Subject: Guide robots for hospital entrance halls

Hello,

We run service robots in hospitals. We own them, our technicians repair them, and hospitals pay us by the month. We need a wheeled guide robot: a touch screen for a head that turns and nods towards people, and two short arms for greeting and pointing. It answers questions and leads patients to their clinic. It has no hands and carries nothing. We would take 1,000 a year.

It must pass and turn round in a 700 mm aisle, stay under 1.55 m tall so that staff can see over it, and weigh no more than 45 kg. The screen should be at least 12 inch and face a visitor 0.6 m away, whether their eyes are at 1.2 m (wheelchair) or 1.65 m, and up to a quarter turn to either side. It travels at 1.2 m/s, climbs 1:12 ramps and crosses 10 mm steps. Some halls have open stairs. It works 8 hours on a charge.

People will lean on it. Expect 150 N down on the head, 16 N m of twist on it, 50 N against the lower end of an arm and a 100 N sideways pull there. None of this may lead to a repair visit.

An emergency stop must halt it within 0.5 m from full speed while the screen keeps running. Without power it must not run away on a ramp, yet staff must be able to push it aside.

Our docks are already installed. They have two sprung pins 34 mm apart, 76 mm above the floor, and charge at 8 A.

One technician should change the battery on site in 15 minutes. The robot works indoors and is wiped daily with mild disinfectant.

Regards,
Fleet operations

# The design

**What the hall asks of it**

Three requirements shape the robot: the 700 mm aisle, the visitors' hands and repair on site. The pieces come to about 39.5 kg, and ballast brings them to 44 kg (432 N), with which I calculate. On a 1:12 ramp it needs 432 × 0.083 = 36 N plus about 9 N of rolling drag. The hands bring 150 N on the head, 16 N m of twist, 50 N × 0.22 m = 11 N m about an arm's pivot, and 100 N × 0.2 m = 20 N m across that pivot.

**Turning inside 700 mm**

Two driven wheels with castors turn on the spot. With the axle 150 mm from the rear of a 555 mm base, the front would sweep a circle of at least 2 × 405 = 810 mm, which is too wide. I put the axle near the middle, with two castors ahead and two behind. The farthest point of the bumper then lies about 300 mm from the centre, so the circle is about 600 mm. The base is about 555 by 520 mm. At full forward swing the arms still lie inside its outline.

**Keeping the tyres down on a step**

Six wheels on a rigid plate would leave a driven wheel hanging at a 10 mm step. Each hub motor therefore sits on a swing arm whose pivot is 118 mm ahead of the axle. It moves 5° each way, or 118 × sin 5° = 10.3 mm at the wheel. A 43 N spring acts 173 mm from the pivot and gives 43 × 173 / 118 = 63 N at the tyre. With the weight of wheel and arm, each tyre carries about 95 N and the castors share the rest.

Braking lifts the arm. With the pivot 63 mm above the floor, a tyre force changes the tyre's load by 63 / 118 = 0.53 of itself. At the rated 4 N m the tyre force is 48 N and the load falls to 69 N, so the floor must offer a friction of 0.7. A higher pivot would ask for more.

The motors are 24 V direct-drive units, 165 mm across, rated 4 N m and 10 N m at peak. The ramp takes 45 / 2 × 0.0825 = 1.9 N m each. Two 63 mm castors meeting a 10 mm step with about 121 N on them need 121 × 1.07 = 129 N, or 5.3 N m a wheel. That is above the rating for a moment but well under the peak. A worm drive would hold on a ramp, but nobody could push the robot.

**A frame that carries the load without the shells**

Load-bearing shells would weigh less, but a technician could not open them with the head in place. A 3 mm steel floor plate carries an upper deck on posts. Two 20 × 40 mm aluminium rails rise from the deck to a 5 mm aluminium shoulder plate. The 44 mm gap between the rails takes the cables. The battery lies on the floor plate's level to keep the mass low. So does the ballast, a 2.1 kg steel bar under each castor bridge.

**Hands on the head**

A 0.7 N m gearmotor turns the head through 30 and 54 teeth, which gives 1.26 N m and up to 35 × 6 / 1.8 = 117°/s. Without protection, 16 N m would put 16 / 1.8 = 8.9 N m on that gearbox. A gearbox for that would need 8.9 / 0.7 = 13 times the rating, so a slip clutch sits inside the pinion. It slips at 1.3 N m, or 2.3 N m at the head. The teeth stay in mesh, so the encoder on the pinion still reads true.

At 93° a steel lug meets a post, 34.3 mm out along the lug, with 16 / 0.0343 = 466 N. Its root, 12 × 3 mm and 14 mm from the contact, sees 466 × 14 / 72 = 91 MPa, and DC01 yields at 140 MPa or more. The post's push loads the lower of the two 6805 bearings with 466 × 46.5 / 27 = 803 N, far below its static rating of about 2,600 N.

For the nod, a spur gearmotor could let the head drop when the stop button cuts the power. A worm gearmotor holds it with no brake. Its friction clutch slips at 3 N m, under the unit's 3.5 N m, and two posts then take a visitor's lean. The range of 5° down to 40° up covers both eye heights: a standing visitor needs atan(0.4 / 0.6) = 34° up, a seated one atan(0.03 / 0.6) = 3° down.

The head's top wall is 2.5 mm thick and deep from front to back. Eight ribs in the head's back catch its rear edge under the 150 N.

**Hands on the arms**

A 2 N m servo swings each arm. A pull puts 20 N m across the pivot, too much for a servo's own short output shaft. Two 6802 bearings with centres 27 mm apart take 20 / 0.027 = 740 N each, against a static rating of about 1,100 N. The hub's 10 mm spigot sees 13 N m where the coupling ends, or 132 MPa; drawn bar stands 300 MPa. A clutch like the pan's slips at 1.8 N m, so the servo can slip it back by driving to a stop. At the end of travel a steel sleeve meets the housing 12.8 mm from the axis with 11 / 0.0128 = 860 N. That tips the sleeve with 860 N × 6.4 mm = 5.5 N m; its screw's clamping resists with about 7,000 N × 3.9 mm = 27 N m.

**Seeing people and stairs**

A lidar looks through a slot 192 to 222 mm above the floor. Three depth cameras look out of the base and a fourth looks down from the chest. Two range sensors watch the floor ahead of the front castors, but head-on at worst only 258 − 207 = 51 mm ahead. They save the robot only below about 0.4 m/s: braking at 97 / 44 = 2.2 m/s² then takes 0.4² / 4.4 = 0.036 m, and the rest goes on reaction time. Above that, or aslant by some 30°, when a castor can reach the edge first, the chest camera must see the stairs.

**Stopping, but still pushable**

The stop button opens two relays in series, which cut all six drives. The computer and screen have their own supply. As drive power falls, a relay on each wheel driver shorts the motor windings. That brakes the robot with no supply, yet it can still be pushed slowly.

**Making 1,000 a year**

- Covers are injection moulded, mostly with 2.5 to 3 mm walls and 1.5° of draft on drawn faces. The shells round base, skirt and torso are flame-retardant ABS, the head PC-ABS. Visible covers are painted, except the black rim.
- Plates and brackets are laser-cut and bent, mostly from 2 and 3 mm sheet. Dedicated press tools would not pay at this volume.
- Rails, pivot forks and heat sink are sawn from extrusions, the ballast from 70 × 30 mm flat steel.
- Arms, clamps and bearing housings are milled or turned from 6061. Pins, shafts and clutch hubs are turned from free-cutting steel.
- The pan motor's seat and the housing's dowel hole and slot are cut in one set-up, because they fix the gears' 42 mm centre distance.

Motors, castors, battery, lidar, cameras, display, computer and bearings are bought.

**Cables**

Supplies climb one rail and data the other. The head's cables pass through the pan shaft's 14 mm bore, and the stops at 93° keep them from winding up. The battery lead lies ahead of the power board's 15 A fuse, so it runs in a sleeve. A sleeve can chafe through, so the pack has a 25 A fuse of its own at its terminals.

**Assembly and repair**

Ballast, castors, swing arms and lidar go on the floor plate. Upper deck and column follow, then boards, battery, computer and shoulder drives. The clutches are set on the bench. The base covers go on first, then the shells above them, and neck and head come last.

The battery leaves through the floor with its tray: four screws and one plug. With tray and strap the pack is 117 mm tall, and the covers end 40 mm above the floor, so the robot must first stand on blocks at least 80 mm high. One technician cannot safely lift 44 kg, so the technician's kit holds the blocks and a jack. The jack lifts the floor plate ahead of and behind the hatch, and a strap ties the robot's waist to its mast to keep it upright. A wheel cover comes off only after the rear torso and rear skirt, which is slow for a piece that trolleys hit, so its screws must be made reachable from outside.

**Check against the request**

- Aisle 700 mm: to be tested. The turning circle is about 600 mm, but 660 mm with the wider footing below, which leaves 20 mm a side.
- Height 1.55 m: met, about 1.37 m with the head nodded down.
- Mass 45 kg: to be weighed. I estimate 44 kg with 4.3 kg of ballast, which leaves 1 kg for cables, paint and the parts on the boards.
- Screen and viewing angles: met, 14 inch, 5° down to 40° up, 90° each way.
- 1.2 m/s and 1:12 ramp: met. At 14.5 rad/s and the ramp's 1.9 A a motor needs 14.5 + 1.9 × 0.8 = 16 V, and the empty pack gives 21 V. The torque is 1.9 N m of the rated 4 N m.
- 10 mm step: not shown, with 0.3 mm of wheel travel to spare on a sill so narrow that only the driven wheels stand on it. Tolerances can use that up, so the wheels' swing arms must move farther than 5°. The castors' climb also asks the tyres for a friction of 65 / (95 + 34) = 0.5; to be tested, also when damp.
- Open stairs: missed, since at speed it rests on one camera. A second down-looking camera, read separately, must back the first; its place, its view through the chest window and the board that reads it have to be worked out. Nothing watches the floor behind the robot, so the controller lets it reverse only onto its dock.
- 8 hours: 25.2 V × 25 Ah / 59 W = 10.7 h when new, and 8.5 h with a fifth of the charge lost. A 20 Ah pack would then last only 6.8 h. The 49 cells lie in two layers of five by five places, 93 × 93 × 130 mm in all, so the 150 × 100 × 105 mm case and its hatch are large enough. Half an hour to spare is little on an estimated 59 W, so the draw must be measured with the ballast aboard.
- Lean of 150 N: to be tested; I expect about 3 mm of sag.
- Twist: the stop holds on the sums above. The gearbox still sees the clutch's 1.3 N m against its rated 0.7 N m, so its maker must confirm that peak, or the clutch must slip sooner.
- Arm push: the joint holds on the sums above. Tipping is to be tested: 50 N at 0.765 m makes 38 N m against 432 × 0.145 = 63 N m about the rear castors, and the sprung wheels let the robot rock.
- Arm pull: missed. The arm holds, but 100 N at 0.785 m makes 79 N m, and even about the tyres the weight holds back only 432 × 0.2 = 86 N m. Once the robot rocks on its sprung wheels and its centre of mass sways by 0.2 - 79 / 432 = 0.017 m, it overturns. The footing below raises the 86 N m to 441 × 0.23 = 101 N m, but the sprung wheels still let the robot rock, so each arm must also come off undamaged at a lower pull and clip back on by hand. That pull and the catch have to be worked out.
- Stop within 0.5 m: about 0.35 m on a dry, level floor; to be tested, also on a damp one. Stopping in 0.5 m takes 63 N, a friction of 32 / 78 = 0.41; a floor that offers less calls for stronger wheel springs.
- Power loss on a ramp: it does not run away, but with no parking brake it creeps at an estimated 0.08 m/s. There the stop button does not halt it either, which is a miss: a parking brake with a hand release must be added. Pushing it aside is possible but slow: 0.2 m/s takes 2 × 0.2 / (0.8 × 0.0825²) + 9 = 82 N.
- Dock: the contacts fit, at 34 mm spacing and 76 mm height, and their 10 A fuse carries the 8 A. The docks' voltage is still to be asked of you: the pack needs 29.4 V for a full charge, plus the drop of its diodes.
- Battery in 15 minutes: to be tested.
- Disinfectant: to be tested on painted and bare plastic.

The head shows the same weakness. A push of about 432 × 0.145 / 1.24 = 51 N at the screen can overturn the robot; without the ballast 45 N would. A narrow base under a tall head brings that, so staff must push it low down. Visitors will not: wheels and castors must stand 30 mm farther out, and the covers and the two range sensors that watch the floor must move out with them. The outlines of plates, covers and skirt have to be worked out for that, and the ballast trimmed so that the whole stays at 45 kg. It then tips at 441 × 0.175 / 1.24 = 62 N at best, and at less once it rocks back on its sprung wheels, and turns in 660 mm. An adult can push harder, so overturning stays an open risk, and the footing must pass a push test before release.

The wider footing, the arms that come off, the second down-looking camera, the parking brake, the longer wheel travel and the wheel covers' outside screws are not in the model that follows. All six must be in and tested before a robot enters a hall.

design.py (build123d, millimetres) builds the pieces and their assembly, and ends with product, the parts list, where each made piece names the folder of its shop programs. Its other words: bodies: what moves as one, the first standing still; joins: how the copies of a body hold; joints: a tree, each at 0 in the pose drawn; stops: copies that meet at the end of a range; couples: gears, screws, belts and cables; rolls: how it runs on the floor; springs: their two ends; order: each copy with the way it comes from, and how far; show: about six seconds of the product at work; along: threaded on before the wire is fixed; yearly: how many are made in a year; spec: the ratings, loads, sizes and flows of such a product; drives: what moves each axis; harnesses: wires and cables with their ends, holds and runs, cut to length. Part 1 of 6:

FILE: design.py
"""Hospital guide robot: two sprung hub wheels and four castors, a pan and tilt screen head, two swinging pods.

The robot faces -x and its left side is -y. The origin is on the floor, midway between the drive wheels.
Each moulding is its outside (formed by the cavity) less its room (formed by the core).
"""
import math
from collections import defaultdict
from contextlib import contextmanager
from functools import cache

from build123d import *


# ---- Mouldings
WALL = 3
THIN_WALL = 2.5
DRAFT = math.tan(math.radians(1.5))
SHUT_OFF = math.tan(math.radians(3))  # edges along which the cavity shuts on the core
GATE_POCKET_D, GATE_SINK = 5, 1.5  # a 118 degree dish keeps a sprue's vestige under the face
SEAM_GAP = 0.4
BOND = 0.15  # adhesive line
BOSS_D, PILOT_D = 7, 2.8  # for 3.5 tapping screws
SMALL_BOSS_D, SMALL_PILOT_D = 6, 2.3  # for 2.9 tapping screws
WELL_D = 11  # screw wells
CLEAR = {2: 2.4, 2.5: 2.9, 3: 3.4, 3.5: 3.9, 4: 4.5, 5: 5.5, 6: 6.6}  # ISO 273 medium

# ---- Base covers
BASE_FRONT, BASE_REAR, BASE_HALF, BASE_FULLNESS = -280, 258, 246, 2.4  # plan at the lidar slot
BASE_FLARE = 3.5  # wider at the foot
FOOT_Z, SLOT_Z, RING_Z, RING_TOP = 40, 192, 222, 320
RING_BEVEL = [(RING_Z, 0), (308, 2.5), (RING_TOP, 9)]  # height, inset
RING_FLANGE, SHELF_W = 52, 62
RING_WELLS = [(x, s * y) for x, y in ((-110, 198), (92, 198)) for s in (-1, 1)]
COVER_POSTS = [(x, s * y) for x, y in ((-236, 66), (-132, 192)) for s in (-1, 1)]
REAR_BOSSES = [(x, s * y) for x, y in ((222, 55), (178, 146)) for s in (-1, 1)]
PORT_HALF, PORT_TOP = 50, 156  # top of the opening for the port panel
BUMPER_TOP, BUMPER_T, BUMPER_END, BUMPER_KNEE, BUMPER_SEAT = 74, 9, -150, 50, 1.5
SLOT_END_X, SLOT_END_TOP = -100, RING_Z - 2.5  # a curved wall closes each end of the lidar slot
SLOT_END = [(-36, 242.6, 0), (SLOT_END_X, 235.2, 24), (SLOT_END_X, 182, 0), (SLOT_END_X + THIN_WALL, 182, 0), (SLOT_END_X + THIN_WALL, 233, 24 - THIN_WALL), (-36, 240.1, 0)]
FRONT_EYE, FRONT_EYE_RISE = (-267, 0, 170), 22  # middle of the lower window; degrees that it looks up
FRONT_PANE = [(-33, -18, 5), (33, -18, 5), (48, 18, 4), (-48, 18, 4)]
CORNER_EYE, CORNER_EYE_TURN, CORNER_EYE_RISE = (-231, -122, 300), 33, 33
CORNER_PANE_L, CORNER_PANE_H, CORNER_PANE_SEAT, PANE_T = 84, 20, 1, 1.5
WHEEL_COVER_TURN = 8  # the covers sit a little behind the widest place
WHEEL_COVER_Y, WHEEL_COVER_R = 259, 385  # crown at the foot; radius in plan
WHEEL_COVER = [(-160, FOOT_Z, 3), (160, FOOT_Z, 3), (80, 221, 22), (-80, 221, 22)]
WHEEL_ARCH = [(-126, FOOT_Z - 10, 0), (188, FOOT_Z - 10, 0), (105, RING_Z + 6, 0), (-38, RING_Z + 6, 0)]
LIGHT_STRIP = [(143, 56, 2), (87, 182, 2), (79, 178, 2), (99, 132, 2), (94, 116, 3), (121, 56, 3)]
WHEEL_PLATE_Y, SIDE_LIGHT_Y = 236, 226
WHEEL_COVER_BOSSES = [(-45, 190), (45, 190), (0, 110)]
SIDE_LIGHT_AT, SIDE_LIGHT_LEAN, SIDE_LIGHT_HOLES = (95, 116), 24, [(-12, -25), (-12, 25)]

# ---- Skirt and torso: height, front x, rear x, half width, fullness of the front and of the rear
SEAM_X = 10
BODY_ROWS = [
    (300, -300, 280, 264, 2.2, 2.3),
    (360, -243, 229, 216, 2.2, 2.3),
    (425, -192, 184, 178, 2.25, 2.3),
    (495, -156, 151, 146, 2.3, 2.35),
    (570, -131, 130, 124, 2.4, 2.4),
    (650, -115, 118, 111, 2.5, 2.5),
    (735, -107, 112, 105, 2.6, 2.5),
    (820, -106, 114, 105, 2.6, 2.5),
    (905, -108, 123, 108, 2.5, 2.5),
    (990, -117, 139, 112, 2.4, 2.6),
    (1080, -137, 163, 118, 2.2, 3.0),
]
HEM_Z, HEM_FLAT = 322, 9  # the hem runs straight over each corner camera
HEM_LIP_Z, HEM_LIP_T = 326, 1.8  # the sensor ring's lips stand inside the hem
HEM_LIPS = [range(-114, 115, 6), range(128, 137, 4), range(168, 193, 6), range(224, 233, 4)]  # degrees from the back; they leave room for the scoops and a driver
SKIRT_INSET, SKIRT_TOP = 4, 727  # the torso laps over the skirt, which is highest at its seam
LIP_L, LIP_T, LIP_GAP, SEAM_RIB_Z = 5, 1.4, 0.2, (345, 440, 540, 660)  # the skirt's lapped seam
TONGUE = [(-68, 405, 42), (68, 405, 42), (88, 747, 0), (-88, 747, 0)]  # y, z, corner radius
TONGUE_RIM, TONGUE_SINK = 13, (3.5, 540)  # the panel sinks by so much at its foot and runs out at this height
TONGUE_SCREWS, TONGUE_SEAT_X, TONGUE_BED = [(-28, 440), (28, 440)], -166, 4  # y, z; the skirt sinks by so much behind the tongue
WAIST_Z, TAB_Z, TAB_X = 716, 684, (-38, 62)
CHEST = [(-64, 750, 26), (64, 750, 26), (86, 1075, 0), (-86, 1075, 0)]
CHEST_SINK, CHEST_T = 5, 2
CHEST_WINDOW_Z, CHEST_WINDOW_DIP = 984, (46, 64, 964)  # the lower edge dips between these y to this height
POCKET = [(-32, 1002, 34), (76, 1040, 10), (68, 860, 100), (10, 734, 28), (-66, 738, 28), (-42, 880, 200)]  # x, z
POCKET_SINK = 9
RIM_Z, RIM_SLOPE = 1047, 9  # the torso's top edge at x = 0; degrees that it rises rearward
BRACKET_Z = {"Skirt foot": 400, "Skirt top": 630, "Waist": 737, "Chest": 885}
BRACKET_X = {"Skirt foot": (-172, 168), "Skirt top": (-84, 92), "Waist": (-74, 88), "Chest": (-72, 94)}
SHELL_BOSS_Y, SHELL_WELL_Y = 57, 30
STOP_AT = (118, 0, 928)
SPEAKER_Z = (778, 843)

# ---- Deck
MAT_AT, MAT_SLOPE = (-76, 0, 1064), 18  # front of the deck's flat; its rise in degrees
DECK_FLAT = (122, 104, 91)  # length ahead of and behind its widest place, half width
DECK_TOP, NECK_HOLE = 1111, 44
DECK_SCREWS, DECK_SEAT_Z = [(0, -55), (0, 55)], 1074
MAT, MAT_T = [(4, -53, 60), (72, -88, 120), (143, -88, 3), (143, 88, 3), (72, 88, 120), (4, 53, 60)], 1.5

# ---- Pods
POD_AXIS, POD_Y, POD_BACK_T, POD_T = (SEAM_X, 985), 116, 7, 27
POD = [(-28, 1000, 20), (60, 1040, 9), (56, 868, 110), (-12, 732, 26), (-76, 748, 24), (-33, 884, 110)]  # x, z
POD_CROWN = [(-16, 992, 12), (46, 1020, 4), (30, 878, 90), (-32, 764, 4), (-43, 767, 4), (-11, 882, 120)]
FOREARM = [(-120, 880), (90, 872), (90, 726), (-120, 788)]
POD_LEAN = 2  # degrees: the pods follow the torso in toward the waist
POD_SCREWS = [(36, 1006), (10, 895), (-32, 785)]
POD_GATE = (-10, -POD_Y - POD_BACK_T - POD_T + GATE_SINK, 840)  # under the forearm cover

# ---- Head, measured from the tilt axis with the screen upright
PAN_X, TILT_AXIS, HEAD_TILT, TILT_RANGE = 96, (45, 1206), 19, (-5, 40)
FACE_X, HEAD_W, HEAD_LOW, HEAD_HIGH, HEAD_R = -42, 326, -86, 140, 22
HEAD_TOP_RISE = 13  # degrees: the top lies almost level in use
HEAD_BACK = [(-100, -17, 2), (-15, -16, 40), (75, -15, 48), (175, -14, 44)]  # z, x at the sides, x in the middle
HEAD_LIP = 7
HEAD_RIB_COUNT, HEAD_RIB_PITCH, HEAD_RIB_T, HEAD_RIB_H, HEAD_RIB_NOSE = 8, 30, 1.5, 24, 8  # in the head's back, under the rim's top wall
HEAD_RIB_LAP, HEAD_RIB_PLAY, HEAD_RIB_LEAD = 5, 0.2, 20  # reach under that wall, play, degrees of lead-in
GLASS_T, GLASS_BORDER = 2, 2.5
DISPLAY, DISPLAY_Z = (315, 186, 6), 24  # 14 inch module, active area 310 x 174
CARRIER_X = -24  # back face of the pressure plate
HEAD_BOSSES = [(y, z) for y in (-130, -55, 55, 130) for z in (-76.5, 127)]
HEAD_WELLS = [(y, z) for y in (-128, 128) for z in (-45, 105)]
FACE_CAMERA_Z, TOP_CAMERA_BACK, MIC_CIRCLE = 127, 48, 42
NECK_W, NECK_CABLE_X = 52, 54
NECK = [(71, 1113, 8), (121, 1113, 8), (121, 1150, 30), (68, 1228, 22), (23, 1228, 21), (23, 1194, 21), (71, 1140, 30)]  # x, z
NECK_SCREWS = [(102, 1150), (62, 1174)]

# ---- Chassis
PLATE_T, SHEET_T = 3, 2
FLOOR_Z = 44
FLOOR_TOP, UPPER_DECK_TOP = FLOOR_Z + PLATE_T, RING_Z + PLATE_T
PLATE_INSET, PLATE_R = 7, 215
WHEEL_D, WHEEL_W, TRACK = 165, 45, 400
AXLE_Z, AXLE_D, AXLE_FLATS = WHEEL_D / 2, 16, 14
CASTOR_D, CASTOR_W, CASTOR_H, CASTOR_TRAIL, CASTOR_PLATE, CASTOR_HOLES = 63, 24, 85, 20, 60, 48
CASTOR_X, CASTOR_Y, CASTOR_ROOM = (-187, 165), 132, 110  # as far out as they can swivel inside the covers
BRIDGE_HALF, BRIDGE_LEGS, BRIDGE_FOOT, BRIDGE_REACH = 38, (56, 72), 60, 164  # half lengths of the outer and the inner leg
BRIDGE_TOP, BRIDGE_FOOT_TOP = CASTOR_H + PLATE_T, FLOOR_TOP + PLATE_T
BRIDGE_SCREW_X, BRIDGE_SCREW_Y = 52, 44  # two screws hold the outer foot, the deck posts the inner one
BALLAST, BALLAST_SCREW_Y = (70, 130, 30), 45  # a steel bar under each castor bridge, clear of the castors' swing
BALLAST_SCREWS = [(x, s * BALLAST_SCREW_Y) for x in CASTOR_X for s in (-1, 1)]
POST_D, POST_Y, COVER_POST_D = 16, 62, 12
ARM_Y, ARM_W, ARM_H, ARM_KNEE, ARM_END = 154, 30, 20, -48, 72
ARM_Z = AXLE_Z + AXLE_FLATS / 2  # the arm's underside lies on the axle's flat
PIVOT_X, PIVOT_Z = -118, 63  # low and far ahead: the tyres grip up to the rated torque in braking too
PIVOT_D, BUSH = 10, (12, 10, 18)  # bush: outside, length, flange
FORK_GAP, FORK_WALL, FORK_FLOOR, FORK_ENDS, FORK_SCREWS = ARM_W + 2.6, 4, 5, (-11, 52), (24, 44)  # ends and screws from the pivot
CLAMP_L, CLAMP_H, CLAMP_SCREWS, CLAMP_GAP = 50, 26, (28, 16), 0.4  # its four screws are tightened to 9 N m
SWING = 5  # degrees each way: 10 mm at the wheel
SPRING_X, SPRING_D, SPRING_WIRE, SPRING_COILS, SPRING_FITTED, SPRING_FREE = 55, 30, 2.5, 8, 60, 78  # 43 N: each tyre bears 95 N, the castors keep 240 N
SPRING_SPIGOT_D, SPRING_SEAT_D, SPRING_SEAT_DEPTH = SPRING_D - 2 * SPRING_WIRE - 1, 48, 3  # a spigot on the arm and one on the cap locate the spring
ROD_D, BUFFER_D, BUFFER_T = 8, 16, 6
BATTERY, BATTERY_X, BATTERY_PLAY = (150, 100, 105), -9, 1  # it comes out through the floor plate with its tray
HATCH_PLAY, TRAY_EAR, TRAY_SCREWS = 2, 70, (108, 136)
STRAP_W, STRAP_Y, STRAP_END, STRAP_DROP = 50, 68, 77, 20
STRAP_SCREWS = [(0, -STRAP_Y), (0, STRAP_Y)]
PAD_T, PAD_GAP = 6, 4  # foam, free and fitted
RANGER, RANGER_LENS_D, RANGER_HOLES = (30, 14, 8), 8, 22
CLIFF_EYES, REAR_EYE_Z = [(-258, -50), (-258, 50)], 143  # range sensors: two look down, one looks back
LIDAR_X, LIDAR_Z, LIDAR_W, LIDAR_HOLES, LIDAR_FEET = -196, 150, 50, 36, (20, 90, -186)
DEPTH_CAMERA, DEPTH_CAMERA_HOLES, DEPTH_CAMERA_BACK = (80, 22, 22), 45, 26.5
CAMERA_FOOT, CAMERA_FOOT_SCREWS = 12, 30
PANEL_X, PANEL_HALF, PANEL_FOOT, PANEL_SCREWS = 246, 58, 19, [(234, -36), (234, 36)]
CONTACT_Z, CONTACT_Y, CONTACT_BLOCK, CONTACT_SCREW_Y = 76, 17, (90, 28, 10), 38
SWITCH_AT, SOCKET_AT = (-22, 116), (22, 116)  # y, z on the port panel
WHEEL_PLATE_SCREWS = [(-14, -220), (14, -220)]  # both lie under the rear skirt

# ---- Column
RAIL_X, RAIL_Y, RAIL = -25, 32, (40, 20)  # 20 x 40 profile, slot 6
RAIL_SIDE, RAIL_FRONT, RAIL_BACK = RAIL_Y + RAIL[1] / 2, RAIL_X - RAIL[0] / 2, RAIL_X + RAIL[0] / 2
RAIL_SLOTS = (RAIL_X - 10, RAIL_X + 10)
SLOT_MOUTH, SLOT_LIP, SLOT_W, SLOT_DEEP = 6.2, 1.8, 11, 6.5
SHOULDER_Z, SHOULDER_T = 1009, 5
SHOULDER_TOP = SHOULDER_Z + SHOULDER_T
GUSSET_L, GUSSET_TOP, GUSSET_Z, GUSSET_FEET = 160, 385, (255, 370), [(RAIL_X + dx, RAIL_SIDE + 18) for dx in (-65, 0, 65)]
BRACKET_W = 22
DOWEL, DOWEL_SEAT, DOWEL_SLIP, DOWEL_OUT = (3, 10), 2.98, 3.02, 3  # ISO 2338; its reamed holes; how far it stands out
DOWEL_SLOT_L = 5  # the pan housing's second dowel lies in a slot that points at the first
COMPUTER, COMPUTER_Z, COMPUTER_HOLES, COMPUTER_PLATE_Z = (72, 100), 542, (64, 92), (476, 608)  # Pico-ITX
SINK, FAN, FAN_HOLES = (40, 40, 16), (40, 10), 32
BACK_PLATE_Z = (752, 872)
SPEAKER_X, SPEAKER_CUT, SPEAKER_HOLES, SPEAKER_BOX_SCREWS = 84, 48, 42, 24
STANDOFF_D, STANDOFF_L = 4.2, 10
CLINCH = {3: 4.2, 4: 5.4, 5: 6.4, 6: 8.7}  # holes for self-clinching nuts

# ---- Neck and pod drives
PAN_BEARING, SMALL_BEARING = (25, 37, 7), (15, 24, 5)  # 6805 and 6802
PAN_SPACER, PAN_FLANGE, PAN_CIRCLE, PAN_BORE, PAN_SPIGOT = 20, (60, 7), 50, 14, 22
PAN_STOP, STOP_DISC_D, STOP_LUG, STOP_POST_D, STOP_POST_R = 93, 42, (12, 38), 10, 36  # degrees each way; the lug's width and reach
GEAR_MODULE, GEAR_TEETH, PINION_TEETH, BACKLASH = 1, 54, 30, 0.1  # the pinion turns less than once from stop to stop
GEAR_Z, GEAR_W, GEAR_CIRCLE, PINION_HUB_L = 999.5, 6, 31, 12
PINION_X = PAN_X - GEAR_MODULE * (GEAR_TEETH + PINION_TEETH) / 2
PAN_MOTOR_OFFSET, PAN_MOTOR_CIRCLE, PAN_MOTOR_SEAT = 7, 31, 12.05  # the seat is reamed for the gearbox's 12 mm boss
YOKE_Z, YOKE_L, YOKE_H, CHEEK_Y, CHEEK_T, CHEEK_SCREWS = 1118, 38, 18, 15, 3, (29, 10)
TRUNNION_FLANGE_D, TRUNNION_CIRCLE, TRUNNION_END, TRUNNION_SCREW_Y = 32, 25, 48, 44
CLUTCH_D, LINING_T, DISC_SPRING, DISC_FREE, DISC_FITTED = 12, 1, (12.2, 25, 0.7), 1.6, 0.95  # two DIN 2093 C 25 press with 600 N: the tilt slips at 3 N m
CUP_D, CUP_BORE, CUP_GROOVE, CUP_EDGE = 25, 21, (22, 1.1), 1.5  # pan pinion and pod couplings are cups, each round a slip clutch; groove for DIN 472 21
CUP_LINING, CUP_SHIM, CUP_RING, CUP_CLIP = (13, 20.5, LINING_T), (10.1, 16, 0.5), (15.1, 20.9, 0.5), (17.2, CUP_GROOVE[0], 1)  # shim and ring: DIN 988
CUP_DISC, CUP_DISC_FREE, CUP_DISCS, CUP_GUIDE_D = (10.2, 20, 0.8), 1.35, 3, 10  # DIN 2093 B 20, in series
CUP_DISC_FITTED = {"Pan": 1.18, "Pod": 1.1}  # shimmed on the bench: the pinion slips at 1.3 N m (2.3 at the head), a pod at 1.8 N m
CUP_FLANGE_D, CUP_FLANGE_T = CUP_BORE - 0.06, {"Pan": 7, "Pod": 1.5}
TILT_STOP_R = 25
BLOCK_W, BLOCK_T, BLOCK_FOOT, BLOCK_TOP, BLOCK_HORN, BLOCK_SCREWS = 50, 10, 24, 16, 26, 30
TILT_BLOCK_Y, TILT_MOTOR_Y, TILT_MOTOR_HOLES, TILT_BRACKET_SCREWS = 29, 51.5, (30, 48, 0, 11), [(38, 52), (38, 70)]
POD_HOUSING_W, POD_INNER_Y, POD_OUTER_Y, HUB_FLANGE_D, HUB_CIRCLE, HUB_END_D = 44, 60, 92, 30, 23.5, 10
SPINE_W, SPINE_H, SPINE_ENDS, SPINE_RIB = 44, 17, (-80, 15), -73  # heights from the pod's axis
JOURNAL_D, COLLAR_D = SMALL_BEARING[0] - 0.03, 17.5  # slides into a 6802; bears on its inner ring
COUPLING_END_Y, COUPLING_FLOOR, COUPLING_COLLAR, POD_END_PLAY = 80, 1.2, 0.8, 0.2  # the collar takes a pull on the pod to the inner bearing
COUPLING_SCREW_Y, COUPLING_SCREW_D, COUPLING_SEAT = 73, 5, (10.5, 6.4)  # the cross screw is tightened to 7 N m; its spot face, and how far that lies from the axis
POD_STOPS, POD_STOP_SLEEVE, POD_WINDOW_W = (-18, 48), (5.3, 10, 10), 12  # a sleeve on the cross screw meets the ends of a window in the housing
WASHER_M3, SHIM = (3.2, 7, 0.5), (12.1, 18, 1.5)  # ISO 7089; DIN 988
SERVO_WINDOW, SERVO_HOLES, SERVO_STUDS, SERVO_STANDOFF = (8, 15), (10, 49.5, 0, -10.1), 34, 12
SERVO_POST, SPLINE_Y = (7.1, 10), 47.5  # self-clinching M4 standoffs carry the servo's ears
CAMERA_HOLES = 28
CHEST_EYE, CHEST_EYE_RISE, CHEST_CAMERA_FOOT_Z = (-100, 0, 986), -35, 936  # it sees the floor from 300 ahead of the bumper
MAGNET, ENCODER_STUDS, ENCODER_STANDOFF, PAN_ENCODER_STANDOFF = (8, 3), 42, 12, 25
GASKET_T, GASKET_BORE = 2.3, 19  # foam, free: fitted 1.5

# ---- Boards: length, width, screw holes
BOARD_T = 1.6
BOARDS = {
    "Power board": (130, 100, [(x, y) for x in (-60, 60) for y in (-45, 45)]),
    "Wheel driver board": (90, 90, [(x, y) for x in (-40, 40) for y in (-40, 40)]),
    "Motion board": (110, 70, [(x, y) for x in (-50, 50) for y in (-30, 30)]),
    "Joint board": (76, 60, [(x, y) for x in (-33, 33) for y in (-25, 25)]),
    "Head board": (76, 60, [(x, y) for x in (-33, 33) for y in (-25, 25)]),
    "Grille light board": (70, 28, [(-30, 0), (30, 0)]),
    "Side light board": (34, 62, SIDE_LIGHT_HOLES),
    "Encoder board": (26, 68, [(0, -ENCODER_STUDS / 2), (0, ENCODER_STUDS / 2)]),
}
MIC_BOARD_D, TOP_CAMERA_HOLE = 52, 12.5
POWER_AT, DRIVER_Y, MOTION_X, JOINT_BOARD_Z, GRILLE_BOARD_X = 142, 162, -158, 911, -90
HEAD_BOARDS_AT = {"Joint board": (-66, 76), "Head board": (-96, 2)}  # y, z on the pressure plate


# ======== Outlines and lofts
UP = (Align.CENTER, Align.CENTER, Align.MIN)
DOWN = (Align.CENTER, Align.CENTER, Align.MAX)
SIDES = (-1, 1)
FRONT, REAR = -1, 1


def sin(degrees):
    return math.sin(math.radians(degrees))


def cos(degrees):
    return math.cos(math.radians(degrees))


def tan(degrees):
    return math.tan(math.radians(degrees))


def grid(dx, dy, x=0, y=0):
    return [(x + i * dx / 2, y + j * dy / 2) for i in SIDES for j in SIDES]


def bolt_circle(d, count, start=0, x=0, y=0):
    return [(x + d / 2 * cos(start + 360 * k / count), y + d / 2 * sin(start + 360 * k / count)) for k in range(count)]


def oblong(u0, u1, v0, v1, r=0):
    return [(u0, v0, r), (u1, v0, r), (u1, v1, r), (u0, v1, r)]


def corners_of(outline):
    """Each corner (u, v, radius) of an outline with the directions of the sides that meet there."""
    points = [Vector(p[0], p[1]) for p in outline]
    for k, p in enumerate(points):
        yield p, (p - points[k - 1]).normalized(), (points[(k + 1) % len(points)] - p).normalized(), (*outline[k], 0)[2]


def rounded(outline):
    """The face inside an outline, its corners rounded."""
    arcs, edges = [], []
    for p, a, b, r in corners_of(outline):
        half = a.get_angle(b) / 2
        arcs.append((p - a * r * tan(half), p + (b - a).normalized() * r * (1 / cos(half) - 1), p + b * r * tan(half)) if r else (p,))
    for arc, following in zip(arcs, arcs[1:] + arcs[:1]):
        if len(arc) > 1:
            edges.append(Edge.make_three_point_arc(*arc))
        if (following[0] - arc[-1]).length > 1e-5:
            edges.append(Edge.make_line(arc[-1], following[0]))
    return Face(Wire(edges))


def grown(outline, by):
    """The outline with every side moved outward."""
    hand = math.copysign(1, sum(p[0] * q[1] - q[0] * p[1] for p, q in zip(outline, outline[1:] + outline[:1])))
    moved = []
    for p, a, b, r in corners_of(outline):
        q = p + Vector(a.Y + b.Y, -a.X - b.X) * hand * by / (1 + a.dot(b))
        moved.append((q.X, q.Y, r and max(r + by * hand * math.copysign(1, a.cross(b).Z), 0.6)))
    return moved


def tapered(plane, outline, *levels):
    """A drafted prism through levels (height over the plane, growth of the outline)."""
    return Solid.make_loft([plane.offset(h) * rounded(grown(outline, by)).outer_wire() for h, by in levels], ruled=True)


def prism(plane, outline, start, end):
    return Solid.extrude(plane.offset(start) * rounded(outline), plane.z_dir * (end - start))


def peg(at, way, d, length, draft=0.0):
    """A round pin from a point, d across there and widening by its draft."""
    plane = Plane(at, z_dir=way)
    return Solid.make_cone(d / 2, d / 2 + draft * length, length, plane) if draft else Solid.make_cylinder(d / 2, length, plane)


def boss(at, way, length, d=BOSS_D, pilot=PILOT_D, depth=22):
    """A screw boss with its cored pilot hole, from its seat toward the wall."""
    return peg(at, way, d, length, DRAFT / 2) - peg(at, way, pilot, depth, -DRAFT / 2.5)


def oval(ahead, half, fullness, turn):
    """The point of a full oval at an angle from its long axis."""
    r = (abs(cos(turn)) ** fullness + abs(sin(turn)) ** fullness) ** (-1 / fullness)
    return ahead * r * cos(turn), half * r * sin(turn)


def base_plan(z, inset):
    """The base's outline; it starts at the back."""
    middle, ahead = (BASE_FRONT + BASE_REAR) / 2, (BASE_REAR - BASE_FRONT) / 2
    points = [oval(ahead - inset, BASE_HALF - inset, BASE_FULLNESS, turn) for turn in range(0, 360, 20)]
    return Wire([Edge.make_spline([Vector(middle + x, y, z) for x, y in points], periodic=True, parameters=list(range(len(points) + 1)))])


def base_body(*levels):
    """The base's shape through levels (height, inset)."""
    return Solid.make_loft([base_plan(z, inset) for z, inset in levels], ruled=True)


def flare(z, inset=0):
    """A level on the lower covers' leaning wall."""
    return z, inset - BASE_FLARE * (SLOT_Z - z) / (SLOT_Z - FOOT_Z)


def body_point(row, side, turn, past=0):
    z, front, rear, half, *fullness = row
    x, y = oval(abs((rear if side == REAR else front) - SEAM_X) + past, half, fullness[side == REAR], turn)
    point = Vector(side * (x - past), y * (1 - DRAFT * x / half))
    flat = HEM_FLAT * math.exp(-((abs(turn) - CORNER_EYE_TURN) / 13) ** 2) * max(0, (425 - z) / (425 - HEM_Z)) * (side == FRONT)
    return point - point.normalized() * flat + Vector(SEAM_X, 0, z)


def half_curve(points):
    return Edge.make_spline(points, parameters=list(range(len(points))))


def body_curve(k, side, inset, past=0):
    """Half of row k's outline, set in square to the skin."""
    row, below, above = BODY_ROWS[k], BODY_ROWS[max(k - 1, 0)], BODY_ROWS[min(k + 1, len(BODY_ROWS) - 1)]
    points = []
    for turn in range(-90, 91, 10):
        along = body_point(row, side, turn + 1) - body_point(row, side, turn - 1)
        out = Vector(0, turn / 90) if abs(turn) == 90 else Vector(along.Y, -along.X).normalized() * side
        rise = body_point(above, side, turn) - body_point(below, side, turn)
        points.append(body_point(row, side, turn, past) - out * inset * math.hypot(1, rise.dot(out) / rise.Z))
    return half_curve(points)


@cache
def body_half(side, inset, past=0, fading=0):
    """The front or rear half of skirt and torso. past: it reaches over the seam; fading: a further inset that runs out upward."""
    sink = lambda z: fading * max((TONGUE_SINK[1] - z) / (TONGUE_SINK[1] - TONGUE[0][1]), -2)
    curves = [body_curve(k, side, inset + sink(row[0]), past) for k, row in enumerate(BODY_ROWS)]
    return Solid.make_loft([Wire([c, Edge.make_line(c @ 1, c @ 0)]) for c in curves])


@cache
def body_whole(inset):
    return Solid.make_loft([Wire([body_curve(k, side, inset) for side in SIDES]) for k in range(len(BODY_ROWS))])


def moulding(outside, room):
    with BuildPart() as piece:
        add(outside)
        add(room, mode=Mode.SUBTRACT)
    return piece.part


def other_hand(part, about=Plane.XZ):
    with BuildPart() as piece:
        add(part)
        mirror(about=about, mode=Mode.REPLACE)
    return piece.part


def eye_plane(at, turn, rise):
    """A sensor's face: z is its line of sight, y is up."""
    return Plane(at, (sin(turn), -cos(turn), 0), (-cos(turn) * cos(rise), -sin(turn) * cos(rise), sin(rise)))


FRONT_EYE_PLANE, CHEST_EYE_PLANE = eye_plane(FRONT_EYE, 0, FRONT_EYE_RISE), eye_plane(CHEST_EYE, 0, CHEST_EYE_RISE)
CORNER_EYE_PLANES = [eye_plane((CORNER_EYE[0], -s * CORNER_EYE[1], CORNER_EYE[2]), -s * CORNER_EYE_TURN, CORNER_EYE_RISE) for s in SIDES]
CORNER_PANE = oblong(-CORNER_PANE_L / 2, CORNER_PANE_L / 2, -CORNER_PANE_H / 2, CORNER_PANE_H / 2, CORNER_PANE_H / 2 - 1)
RIM_PLANE = Plane((0, 0, RIM_Z), (cos(RIM_SLOPE), 0, sin(RIM_SLOPE)), (-sin(RIM_SLOPE), 0, cos(RIM_SLOPE)))
MAT_PLANE = Plane(MAT_AT, (cos(MAT_SLOPE), 0, sin(MAT_SLOPE)), (-sin(MAT_SLOPE), 0, cos(MAT_SLOPE)))
HEAD_TOP_PLANE = Plane((FACE_X + TOP_CAMERA_BACK, 0, HEAD_HIGH + (TOP_CAMERA_BACK - GLASS_T) * tan(HEAD_TOP_RISE)),
                       (cos(HEAD_TOP_RISE), 0, sin(HEAD_TOP_RISE)), (-sin(HEAD_TOP_RISE), 0, cos(HEAD_TOP_RISE)))
SIDE_LIGHT_PLANES = [Plane((s * SIDE_LIGHT_AT[0], -SIDE_LIGHT_Y, SIDE_LIGHT_AT[1]), (s * cos(SIDE_LIGHT_LEAN), 0, sin(SIDE_LIGHT_LEAN)), (0, -1, 0)) for s in SIDES]


def seat(point, out=(0, 0, 1), x=None):
    """A place whose z points out of a face."""
    return (Plane(point, x, out) if x else Plane(point, z_dir=out)).location


def folded(plane, path, t, start, end):
    """Bent sheet: the middle line of its section, inside radius t, between two heights over the plane."""
    points, flanks = [Vector(*p) for p in path], {1: [], -1: []}
    for k, p in enumerate(points):
        a = (p - points[k - 1] if k else points[1] - p).normalized()
        b = (points[k + 1] - p).normalized() if k + 1 < len(points) else a
        for hand, flank in flanks.items():
            q = p + Vector(a.Y + b.Y, -a.X - b.X) * hand * t / 2 / (1 + a.dot(b))
            turn = a.cross(b).Z * hand
            flank.append((q.X, q.Y, 0 if abs(turn) < 1e-6 else 2 * t if turn > 0 else t))
    return prism(plane, flanks[1] + flanks[-1][::-1], start, end)


def bores(plane, points, d, start=-10, end=10):
    """Holes square to a plane."""
    return [peg(plane.from_local_coords((*p, start)), plane.z_dir, d, end - start) for p in points]


def stepped(steps, sign, edge=0.4):
    """The flank (radius, z) of turned steps (diameter, length), every outer corner chamfered; sign -1 for a bore."""
    points, z = [], 0
    for k, (d, length) in enumerate(steps):
        r = d / 2
        proud = [d and edge and not (0 <= j < len(steps) and sign * (d - steps[j][0]) < 2.5 * edge) for j in (k - 1, k + 1)]
        points += [(r - sign * edge, z), (r, z + edge)] if proud[0] else [(r, z)]
        z += length
        points += [(r, z - edge), (r - sign * edge, z)] if proud[1] else [(r, z)]
    return points


def turned(outside, inside=None):
    """A turned blank along z from its outside and inside steps."""
    with BuildPart() as blank:
        with BuildSketch(Plane.XZ):
            with BuildLine():
                Polyline(*stepped(outside, 1), *stepped(inside or [(0, sum(length for _, length in outside))], -1)[::-1], close=True)
            make_face()
        revolve(axis=Axis.Z)
    return blank.part


def gear_outline(teeth):
    """Involute teeth of 20 degrees, the first on +x."""
    pitch = GEAR_MODULE * teeth / 2
    base, root, tip = pitch * cos(20), pitch - 1.25 * GEAR_MODULE, pitch + GEAR_MODULE
    involute = lambda r: math.sqrt(max(r * r / base / base - 1, 0)) - math.acos(min(base / r, 1))
    half = lambda r: (math.pi * GEAR_MODULE / 2 - BACKLASH) / 2 / pitch + involute(pitch) - involute(r)
    point = lambda r, k, hand: Vector(r, 0).rotate(Axis.Z, 360 * k / teeth + hand * math.degrees(half(r)))
    foot, edges = max(base, root), []
    for k in range(teeth):
        for hand in SIDES:
            edges.append(Edge.make_three_point_arc(*(point(r, k, hand) for r in (foot, pitch, tip))))
            if foot > root:
                edges.append(Edge.make_line(point(root, k, hand), point(foot, k, hand)))
        edges += [Edge.make_line(point(tip, k, -1), point(tip, k, 1)), Edge.make_line(point(root, k, 1), point(root, k + 1, -1))]
    return Face(Wire(edges))


def board_holes(name, plane):
    return [plane.from_local_coords(p) for p in BOARDS[name][2]]


BOARD_LIFT = RING_Z + STANDOFF_L
POWER_PLANE = Plane((POWER_AT, 0, BOARD_LIFT), (0, 1, 0), (0, 0, 1))
DRIVER_PLANES = [Plane((0, s * DRIVER_Y, BOARD_LIFT), (s, 0, 0), (0, 0, 1)) for s in SIDES]
MOTION_PLANE = Plane((MOTION_X, 0, BOARD_LIFT), (0, -1, 0), (0, 0, 1))
DECK_BOARDS = [("Power board", POWER_PLANE), *(("Wheel driver board", p) for p in DRIVER_PLANES), ("Motion board", MOTION_PLANE)]
COMPUTER_PLANE = Plane((RAIL_BACK + STANDOFF_L, 0, COMPUTER_Z), (0, 1, 0), (1, 0, 0))
JOINT_PLANE = Plane((RAIL_BACK + STANDOFF_L, 0, JOINT_BOARD_Z), (0, 1, 0), (1, 0, 0))
GRILLE_PLANE = Plane((GRILLE_BOARD_X, 0, SHOULDER_Z + STANDOFF_L), (0, -1, 0), (0, 0, 1))
HEAD_BOARD_PLANES = {name: Plane((CARRIER_X - SHEET_T + STANDOFF_L, *p), (0, 1, 0), (1, 0, 0)) for name, p in HEAD_BOARDS_AT.items()}
WHEEL_COVER_PLACES = [Rot(0, 0, WHEEL_COVER_TURN), Rot(0, 0, 180 - WHEEL_COVER_TURN)]
DECK_POSTS = [(x - end * BRIDGE_SCREW_X, s * POST_Y) for x, end in zip(CASTOR_X, SIDES) for s in SIDES]
BRIDGE_SCREWS = [(x + end * BRIDGE_SCREW_X, s * BRIDGE_SCREW_Y) for x, end in zip(CASTOR_X, SIDES) for s in SIDES]
RAIL_ENDS = [(x, s * RAIL_Y) for x in RAIL_SLOTS for s in SIDES]
PAN_MOTOR_SCREWS = bolt_circle(PAN_MOTOR_CIRCLE, 3, 60, PINION_X - PAN_MOTOR_OFFSET)
PAN_HOUSING_SCREWS, PAN_DOWELS = bolt_circle(PAN_CIRCLE, 4, 45, PAN_X), bolt_circle(PAN_CIRCLE, 2, 90, PAN_X)
PAN_ENCODER_PLANE = Plane((PINION_X, 0, SHOULDER_Z - PAN_ENCODER_STANDOFF - BOARD_T), (1, 0, 0), (0, 0, 1))
TILT_STOP = bolt_circle(2 * TILT_STOP_R, 1, -sum(TILT_RANGE) / 2, *TILT_AXIS)[0]


# ======== Base covers
def lower_body(top, inset=0, foot=FOOT_Z):
    """The lower covers' wall with its bevelled top edge."""
    bevel = 3 - inset / 2
    return base_body(flare(foot, inset), flare(top - inset - bevel, inset), flare(top - inset, inset + bevel))


def beyond_arch(side):
    """All that lies past the slanted edge of the front or the rear cover."""
    low, high = (WHEEL_ARCH[0], WHEEL_ARCH[3]) if side == FRONT else (WHEEL_ARCH[1], WHEEL_ARCH[2])
    return prism(Plane.XZ, [low, high, (-side * 400, high[1]), (-side * 400, low[1])], -400, 400)


def front_scoop(inset):
    outline = grown(FRONT_PANE[:2] + [(58, 42, 4), (-58, 42, 4)], 2 + inset / 2)
    return tapered(FRONT_EYE_PLANE, outline, (-inset, 0), (35 - inset, 20))


def behind_bumper(by=0):
    x = BUMPER_END + by
    return prism(Plane.XZ, [(x + SHUT_OFF * (BUMPER_KNEE - 20), 20), (x, BUMPER_KNEE, 6), (x - 30, 82.5), (400, 82.5), (400, 20)], -400, 400)


def bumper_seat(inset, foot):
    """The wall steps out behind the bumper; the step's bevel shows as a bead along its top."""
    top = BUMPER_TOP + 1 - inset / 3
    return base_body(flare(foot, inset - BUMPER_SEAT), flare(top, inset - BUMPER_SEAT), flare(top + 4, inset + BUMPER_SEAT)) - behind_bumper(3 - inset)


@cache
def front_cover_outside():
    with BuildPart() as cover:
        add([lower_body(SLOT_Z), bumper_seat(0, FOOT_Z)])
        add([tapered(Plane.XY, [(x, s * y, r) for x, y, r in SLOT_END], (SLOT_Z - 1, 0), (SLOT_END_TOP, -0.35)) for s in SIDES])
        add(front_scoop(0), mode=Mode.SUBTRACT)
        add(base_body((SLOT_Z - 6, SHELF_W + 0.3), (SLOT_Z + 2, SHELF_W)), mode=Mode.SUBTRACT)
        add(tapered(Plane.XY.offset(SLOT_Z), oblong(LIDAR_X - 29, 0, -30, 30, 6), (-6, 0), (2, 0.3)), mode=Mode.SUBTRACT)
        add(tapered(Plane(FRONT_EYE), oblong(-3.5, 5.5, -31, 31, 2), (-22, -0.3), (16, 0.3)), mode=Mode.SUBTRACT)  # the camera's opening
        add([peg((x, y, SLOT_Z - 5), (0, 0, 1), CLEAR[4], 6, DRAFT) for x, y in COVER_POSTS], mode=Mode.SUBTRACT)
    return cover.part


@cache
def front_cover_room():
    with BuildPart() as room:
        add([lower_body(SLOT_Z, WALL, FOOT_Z - 5), bumper_seat(WALL, FOOT_Z - 5)])
        add(front_scoop(WALL), mode=Mode.SUBTRACT)
        add(beyond_arch(FRONT))
    return room.part


def make_front_cover():
    return moulding(front_cover_outside(), front_cover_room())


@cache
def rear_cover_outside():
    with BuildPart() as cover:
        add(lower_body(RING_Z))
        add(base_body((RING_Z - 6, SHELF_W + 0.3), (RING_Z + 2, SHELF_W)), mode=Mode.SUBTRACT)
        add([peg((x, y, RING_Z + 1), (0, 0, -1), PILOT_D, 14, -DRAFT / 2.5) for x, y in REAR_BOSSES], mode=Mode.SUBTRACT)
    return cover.part


@cache
def rear_cover_room():
    low = FOOT_Z - 5
    half = PORT_HALF + SHUT_OFF * (PORT_TOP - low)
    with BuildPart() as room:
        add(lower_body(RING_Z, WALL, FOOT_Z - 5))
        add([peg((x, y, RING_Z - 12), (0, 0, 1), BOSS_D, 11, DRAFT) for x, y in REAR_BOSSES], mode=Mode.SUBTRACT)
        add(prism(Plane.YZ, [(-half, low), (half, low), (PORT_HALF, PORT_TOP, 10), (-PORT_HALF, PORT_TOP, 10)], 230, 400))
        add(beyond_arch(REAR))
    return room.part


def make_rear_cover():
    return moulding(rear_cover_outside(), rear_cover_room())


@cache
def bumper_outside():
    with BuildPart() as bumper:
        add(base_body(flare(FOOT_Z, -BUMPER_T), flare(BUMPER_TOP - 5, -BUMPER_T), flare(BUMPER_TOP, 3 - BUMPER_T)))
        add(behind_bumper(), mode=Mode.SUBTRACT)
    return bumper.part


def bumper_room():
    return base_body(flare(FOOT_Z - 5, -BUMPER_SEAT - BOND), flare(BUMPER_TOP + 5, -BUMPER_SEAT - BOND))


def make_bumper():
    return moulding(bumper_outside(), bumper_room())


def corner_scoops(inset):
    """The two camera scoops, open to the top."""
    outline = grown([(-46, -13, 13), (46, -13, 13), (56, 45, 3), (-56, 45, 3)], inset / 2)
    return [tapered(plane, outline, (-inset, 0), (30 - inset, 30)) for plane in CORNER_EYE_PLANES]


def ring_facets(inset):
    """A steeper bevel behind each scoop."""
    zones = [prism(Plane.XZ, grown([(-235, 281), (-176, 281), (-138, 326), (-235, 326)], inset), s * 140, s * 300) for s in SIDES]
    keep = base_body((275, inset + 3.5), (309, inset + 8), (RING_TOP + 10, inset + 16))
    return [zone - keep for zone in zones]


def hem_lips():
    """They follow the inside of the skirt, centre its hem and close the gap under it."""
    inside, lips = body_whole(SKIRT_INSET + WALL + SEAM_GAP), []
    for turns in HEM_LIPS:
        ways = [Vector(cos(turn), sin(turn)) for turn in turns]
        reach = [max(p.dot(way) for p, _ in inside.find_intersection_points(Axis((0, 0, HEM_LIP_Z), way))) for way in ways]
        outer, inner = ([tuple(way * (r - inset))[:2] for way, r in zip(ways, reach)] for inset in (0, HEM_LIP_T))
        lips.append(tapered(Plane.XY, outer + inner[::-1], (RING_TOP - 1, 0.15), (HEM_LIP_Z, 0)))
    return lips


@cache
def sensor_ring_outside():
    with BuildPart() as ring:
        add(base_body(*RING_BEVEL))
        add(ring_facets(0), mode=Mode.SUBTRACT)
        add(corner_scoops(0), mode=Mode.SUBTRACT)
        add([tapered(plane, CORNER_PANE, (0, 2.8), (CORNER_PANE_SEAT, 1)) for plane in CORNER_EYE_PLANES])  # a bevelled rim shows round each window
        add(base_body((RING_TOP - 6, RING_FLANGE + 0.3), (RING_TOP + 2, RING_FLANGE)), mode=Mode.SUBTRACT)
        for plane in CORNER_EYE_PLANES:
            add(tapered(Plane(plane.origin, plane.x_dir, (0, 0, 1)), oblong(-36, 36, -4.5, 4.8, 2), (-18, -0.3), (12, 0.2)), mode=Mode.SUBTRACT)
        add([peg((x, y, UPPER_DECK_TOP + WALL), (0, 0, 1), WELL_D, 100, DRAFT) for x, y in RING_WELLS], mode=Mode.SUBTRACT)
        add([peg((x, y, UPPER_DECK_TOP - 1), (0, 0, 1), CLEAR[4], 5, DRAFT) for x, y in RING_WELLS], mode=Mode.SUBTRACT)
        add([peg((x, y, RING_TOP - 5), (0, 0, 1), 9, 6, DRAFT) for x, y in COVER_POSTS + REAR_BOSSES + plan(wheel_plate_screws())], mode=Mode.SUBTRACT)  # ways for a driver
        add(hem_lips())
    return ring.part


@cache
def sensor_ring_room():
    (_, foot), (knee_z, knee), (_, top) = RING_BEVEL
    with BuildPart() as room:
        add(base_body((RING_Z - 2, foot + WALL), (knee_z - 1, knee + WALL), (RING_TOP - WALL, top + 2)))
        add(ring_facets(WALL), mode=Mode.SUBTRACT)
        add(corner_scoops(WALL), mode=Mode.SUBTRACT)
        add([peg((x, y, UPPER_DECK_TOP), (0, 0, 1), WELL_D + 2 * THIN_WALL, 100, DRAFT) for x, y in RING_WELLS], mode=Mode.SUBTRACT)
    return room.part


def make_sensor_ring():
    return moulding(sensor_ring_outside(), sensor_ring_room())


def wheel_cover_crown(inset):
    """The wheel cover's face: a cone that leans like the base's wall."""
    lean = BASE_FLARE / (SLOT_Z - FOOT_Z)
    plane = Plane((0, WHEEL_COVER_R - WHEEL_COVER_Y, 0), (0, 1, 0), (0, 0, 1))
    return Solid.make_cone(WHEEL_COVER_R - inset + lean * FOOT_Z, WHEEL_COVER_R - inset - lean * (260 - FOOT_Z), 260, plane)


def light_strip(side):
    return tapered(Plane.XZ, [(side * x, z, r) for x, z, r in LIGHT_STRIP], (215, -0.5), (270, 0.5))


@cache
def wheel_cover_outside():
    with BuildPart() as cover:
        add(tapered(Plane.XZ, WHEEL_COVER, (200, 1), (275, -1)))
        add(wheel_cover_crown(0), mode=Mode.INTERSECT)
        chamfer(cover.faces().sort_by(Axis.Y)[0:3].sort_by(SortBy.AREA)[-1].edges(), 1.6)
        add([light_strip(side) for side in SIDES], mode=Mode.SUBTRACT)
    return cover.part


@cache
def wheel_cover_room():
    _, (foot_x, foot_z, _), (top_x, top_z, _), _ = WHEEL_COVER
    wall = WHEEL_COVER_PLACES[0].inverse() * base_plan(0, 0)
    facets = [tuple(wall @ (k / 60))[:2] for k in range(60)]
    open_foot = [(s * (foot_x + (foot_x - top_x) * foot_z / (top_z - foot_z)), 0, 0) for s in SIDES] + WHEEL_COVER[2:]
    with BuildPart() as room:
        add(wheel_cover_crown(WALL + 0.5))
        add(tapered(Plane.XZ, open_foot, (190, 1.3 - WALL), (275, -1 - WALL)), mode=Mode.INTERSECT)
        add(tapered(Plane.XY, facets, *((z, 1 - flare(z)[1]) for z in (0, 260))))  # the rim returns to the base's wall
        add([boss((x, -WHEEL_PLATE_Y, z), (0, -1, 0), 30) for x, z in WHEEL_COVER_BOSSES], mode=Mode.SUBTRACT)
        add([boss(plane.from_local_coords(p), (0, -1, 0), 30, SMALL_BOSS_D, SMALL_PILOT_D) for plane in SIDE_LIGHT_PLANES for p in SIDE_LIGHT_HOLES], mode=Mode.SUBTRACT)
    return room.part


def make_wheel_cover_left():
    return moulding(wheel_cover_outside(), wheel_cover_room())


def make_wheel_cover_right():
    return other_hand(make_wheel_cover_left(), Plane.YZ)


@cache
def light_guide_outside():
    with BuildPart() as guide:
        add(tapered(Plane.XZ, LIGHT_STRIP, (215, -0.3), (270, -1.1)) & wheel_cover_crown(0))
        add(prism(Plane.XZ, grown(LIGHT_STRIP, 2.5), 215, 270) & wheel_cover_crown(WALL + 0.5 + BOND))  # bonding flange
    return guide.part


def light_guide_room():
    """The guide's back is faceted."""
    facets = bolt_circle(2 * (WHEEL_COVER_R - WALL - 1.7), 96, 0, 0, WHEEL_COVER_R - WHEEL_COVER_Y)
    return tapered(Plane.XY, facets, (FOOT_Z - 10, 0.2), (SLOT_Z + 10, -BASE_FLARE - 0.2))


def make_light_guide():
    return moulding(light_guide_outside(), light_guide_room())


# ======== Skirt and torso
def shell_bosses(*levels):
    return [boss((BRACKET_X[k][0], s * SHELL_BOSS_Y, BRACKET_Z[k]), (-1, 0, 0), 45) for k in levels for s in SIDES]


def shell_wells(levels, inset):
    return [peg((BRACKET_X[k][1] + WALL - inset, s * SHELL_WELL_Y, BRACKET_Z[k]), (1, 0, 0), WELL_D + 1.6 * inset, 60, DRAFT) for k in levels for s in SIDES]

def shell_holes(levels):
    return [peg((BRACKET_X[k][1] - 1, s * SHELL_WELL_Y, BRACKET_Z[k]), (1, 0, 0), CLEAR[4], 5, DRAFT) for k in levels for s in SIDES]


def louvres(widths, z, pitch, height=3):
    """Slots through a rear shell, centred on a height."""
    rows = [z + pitch * (k - (len(widths) - 1) / 2) for k in range(len(widths))]
    return [tapered(Plane.YZ, oblong(-w / 2, w / 2, row - height / 2, row + height / 2), (100, 0), (190, 1)) for w, row in zip(widths, rows)]


SKIRT_LEVELS, TORSO_LEVELS = ("Skirt foot", "Skirt top"), ("Waist", "Chest")


def seam_band(length):
    return prism(Plane.YZ.offset(SEAM_X), oblong(-300, 300, HEM_Z - 10, SKIRT_TOP + 10), -2, length)


def seam_ribs():
    """Ribs in the rear half that hold the front half's lip in its rebate."""
    seams = body_half(REAR, SKIRT_INSET + WALL).faces().sort_by(Axis.X)[0].edges().sort_by(SortBy.LENGTH)[-2:]
    ribs = []
    for seam in seams:
        for z in SEAM_RIB_Z:
            t = min((k / 200 for k in range(200)), key=lambda t: abs((seam @ t).Z - z))
            along = (seam % t) * math.copysign(1, (seam % t).Z * (seam @ t).Y)
            rib = tapered(Plane(seam @ t, along, (1, 0, 0)), oblong(-0.6, 0.6, -1, 3.5), (0.5, 0), (70, 0.65))
            ribs.append(rib - prism(Plane(seam @ t, (1, 0, 0), -along), [(0, 1.4), (LIP_L + 1, 0.05), (LIP_L + 1, -3), (0, -3)], -2, 2))
    return ribs


def tongue_bed(inset):
    """The skirt sinks behind the tongue's panel and has a well for each of its screws."""
    bed = tapered(Plane.YZ, TONGUE[:2] + [(77, 575, 20), (-77, 575, 20)], (-80, inset - 8), (-230, inset - 5)) - body_half(FRONT, SKIRT_INSET + TONGUE_BED + inset)
    return [bed, *(peg((TONGUE_SEAT_X + inset, y, z), (-1, 0, 0), WELL_D + 1.6 * inset, 22, DRAFT) for y, z in TONGUE_SCREWS)]


def skirt_top(side):
    """Two points (x, z) of the skirt's top edge, which falls away from the seam under the torso."""
    return [(SEAM_X + side * x, SKIRT_TOP - SHUT_OFF * x) for x in (-LIP_L - 1, 320)]


@cache
def skirt_outside(side):
    near, far = skirt_top(side)
    with BuildPart() as skirt:
        add(body_half(side, SKIRT_INSET))
        if side == FRONT:
            add(body_half(REAR, SKIRT_INSET + WALL - LIP_T) & seam_band(LIP_L))
            add(tongue_bed(0), mode=Mode.SUBTRACT)
            add([peg((TONGUE_SEAT_X + WALL + 1, y, z), (-1, 0, 0), CLEAR[4], 5, DRAFT) for y, z in TONGUE_SCREWS], mode=Mode.SUBTRACT)
        else:  # screw wells and the computer's air outlet
            add(shell_wells(SKIRT_LEVELS, 0) + louvres([70] * 7, 545, 9), mode=Mode.SUBTRACT)
            add(shell_holes(SKIRT_LEVELS), mode=Mode.SUBTRACT)
        add(prism(Plane.XZ, [(near[0], HEM_Z), (far[0], HEM_Z), far, near], -300, 300), mode=Mode.INTERSECT)
    return skirt.part


@cache
def skirt_room(side):
    with BuildPart() as room:
        add(body_half(side, SKIRT_INSET + WALL, past=1))
        if side == FRONT:
            rim = room.faces().sort_by(Axis.X)[-1]
            add(Solid.extrude(rim, (LIP_L, 0, 0)))
            add(shell_bosses(*SKIRT_LEVELS) + tongue_bed(WALL), mode=Mode.SUBTRACT)
        else:
            add(body_half(REAR, SKIRT_INSET + WALL - LIP_T - LIP_GAP, past=1) & seam_band(LIP_L + 0.5))
            add(shell_wells(SKIRT_LEVELS, WALL) + seam_ribs(), mode=Mode.SUBTRACT)
    return room.part


def make_skirt_front():
    return moulding(skirt_outside(FRONT), skirt_room(FRONT))


def make_skirt_rear():
    return moulding(skirt_outside(REAR), skirt_room(REAR))


def above_rim(gap=0):
    return prism(RIM_PLANE, oblong(-300, 300, -300, 300), -gap, 150)


def chest_recess(inset):
    return tapered(Plane.YZ, CHEST, (-65, inset - 5), (-150, inset + 10)) - body_half(FRONT, CHEST_SINK + inset)


def tongue_panel(inset):
    return tapered(Plane.YZ, TONGUE[:2] + [(80, 620), (-80, 620)], (-80, inset - TONGUE_RIM - 3), (-230, inset - TONGUE_RIM + 1)) - body_half(FRONT, inset, fading=TONGUE_SINK[0])


def pocket_openings():
    return [tapered(Plane.XZ, POCKET, (s * 70, -3), (s * 130, 3)) for s in SIDES]


def tab_foot(side, x):
    """A point (x, z) on the lower edge of the waist tabs."""
    return x, TAB_Z - 1 + SHUT_OFF * side * (x - SEAM_X)


@cache
def torso_front_outside():
    hem = [(-330, 290), (20, 290), tab_foot(FRONT, 20), (*tab_foot(FRONT, TAB_X[0] + 12), 8), (TAB_X[0], WAIST_Z - 1, 6), (-330, WAIST_Z + 8)]
    tongue = tapered(Plane.YZ, TONGUE, (-40, 0.5), (-240, -2))
    with BuildPart() as torso:
        add(body_half(FRONT, 0))
        add(prism(Plane.XZ, hem, -300, 300) - tongue, mode=Mode.SUBTRACT)
        add(above_rim(), mode=Mode.SUBTRACT)
        add([chest_recess(0), tongue_panel(0)], mode=Mode.SUBTRACT)
        add(tapered(Plane.YZ, oblong(-47, 47, 768, 1012, 16), (-80, 0), (-140, 1)), mode=Mode.SUBTRACT)  # behind chest panel and window
        add(pocket_openings(), mode=Mode.SUBTRACT)
    return torso.part


@cache
def torso_front_room():
    with BuildPart() as room:
        add(body_half(FRONT, WALL, past=1))
        add([chest_recess(WALL), tongue_panel(WALL)], mode=Mode.SUBTRACT)
        add(shell_bosses(*TORSO_LEVELS) + [boss((TONGUE_SEAT_X, y, z), (-1, 0, 0), 20) for y, z in TONGUE_SCREWS], mode=Mode.SUBTRACT)
    return room.part


def make_torso_front():
    return moulding(torso_front_outside(), torso_front_room())


def stop_dish(inset):
    return peg(Vector(STOP_AT) - (inset, 0, 0), (1, 0, 0), 42 + inset, 30, 0.7)


@cache
def torso_rear_outside():
    hem = [(0, 290), (330, 290), (330, WAIST_Z + 8), (TAB_X[1], WAIST_Z - 1, 6), (*tab_foot(REAR, TAB_X[1] - 12), 8), tab_foot(REAR, 0)]
    with BuildPart() as torso:
        add(body_half(REAR, 0))
        add([prism(Plane.XZ, hem, -300, 300), above_rim()], mode=Mode.SUBTRACT)
        add(pocket_openings() + shell_wells(TORSO_LEVELS, 0) + [stop_dish(0)], mode=Mode.SUBTRACT)
        add(shell_holes(TORSO_LEVELS) + [peg(Vector(STOP_AT) - (4, 0, 0), (1, 0, 0), 16.2, 5, DRAFT)], mode=Mode.SUBTRACT)  # 16 mm panel hole
        add([slot for z in SPEAKER_Z for slot in louvres([26, 40, 46, 46, 40, 26], z, 7)], mode=Mode.SUBTRACT)
    return torso.part


@cache
def torso_rear_room():
    with BuildPart() as room:
        add(body_half(REAR, WALL, past=1))
        add(above_rim())
        add(shell_wells(TORSO_LEVELS, WALL) + [stop_dish(WALL)], mode=Mode.SUBTRACT)
    return room.part


def make_torso_rear():
    return moulding(torso_rear_outside(), torso_rear_room())


def chest_window_zone(*levels):
    inner, outer, low = CHEST_WINDOW_DIP
    edge = [(inner, low, 8), (outer, CHEST_WINDOW_Z, 8), (110, CHEST_WINDOW_Z + 4), (110, 1100)]
    return tapered(Plane.YZ, edge + [(-y, *rest) for y, *rest in reversed(edge)], *levels)


@cache
def chest_insert():
    with BuildPart() as insert:
        add(tapered(Plane.YZ, CHEST, (-60, -2), (-150, -3.2)))
        add(body_half(FRONT, CHEST_SINK - BOND - CHEST_T), mode=Mode.INTERSECT)
        add(above_rim(SEAM_GAP), mode=Mode.SUBTRACT)
    return insert.part


def chest_room():
    return body_half(FRONT, CHEST_SINK - BOND)


def chest_panel_outside():
    return chest_insert() - chest_window_zone((-50, -0.3), (-160, 1))


def chest_window_outside():
    return chest_insert() & chest_window_zone((-50, 0.3), (-160, -1))


def make_chest_panel():
    return moulding(chest_panel_outside(), chest_room())


def make_chest_window():
    return moulding(chest_window_outside(), chest_room())


def pocket_dish(inset):
    return tapered(Plane.XZ, POCKET, (60, inset - 9), (130, inset + 1)) - body_whole(POCKET_SINK + inset)


@cache
def pod_pocket_outside():
    with BuildPart() as pocket:
        add(tapered(Plane.XZ, POCKET, (55, 4), (135, 2.5)))
        add(body_whole(WALL + BOND), mode=Mode.INTERSECT)
        add(pocket_dish(0), mode=Mode.SUBTRACT)
        add(peg((POD_AXIS[0], -90, POD_AXIS[1]), (0, -1, 0), 21, 30, DRAFT), mode=Mode.SUBTRACT)
    return pocket.part


@cache
def pod_pocket_room():
    return body_whole(WALL + BOND + 2) - pocket_dish(2)


@cache
def make_pod_pocket_left():
    return moulding(pod_pocket_outside(), pod_pocket_room())


# ======== Deck
def rim_point(side, turn):
    """Where the torso's skin meets its slanted top edge."""
    z = RIM_Z
    for _ in range(4):
        rows = BODY_ROWS[-3:]
        weights = [math.prod((z - other[0]) / (row[0] - other[0]) for other in rows if other is not row) for row in rows]
        point = sum((body_point(row, side, turn) * w for row, w in zip(rows, weights)), Vector())
        z = RIM_Z + point.X * tan(RIM_SLOPE)
    return Vector(point.X, point.Y, z)
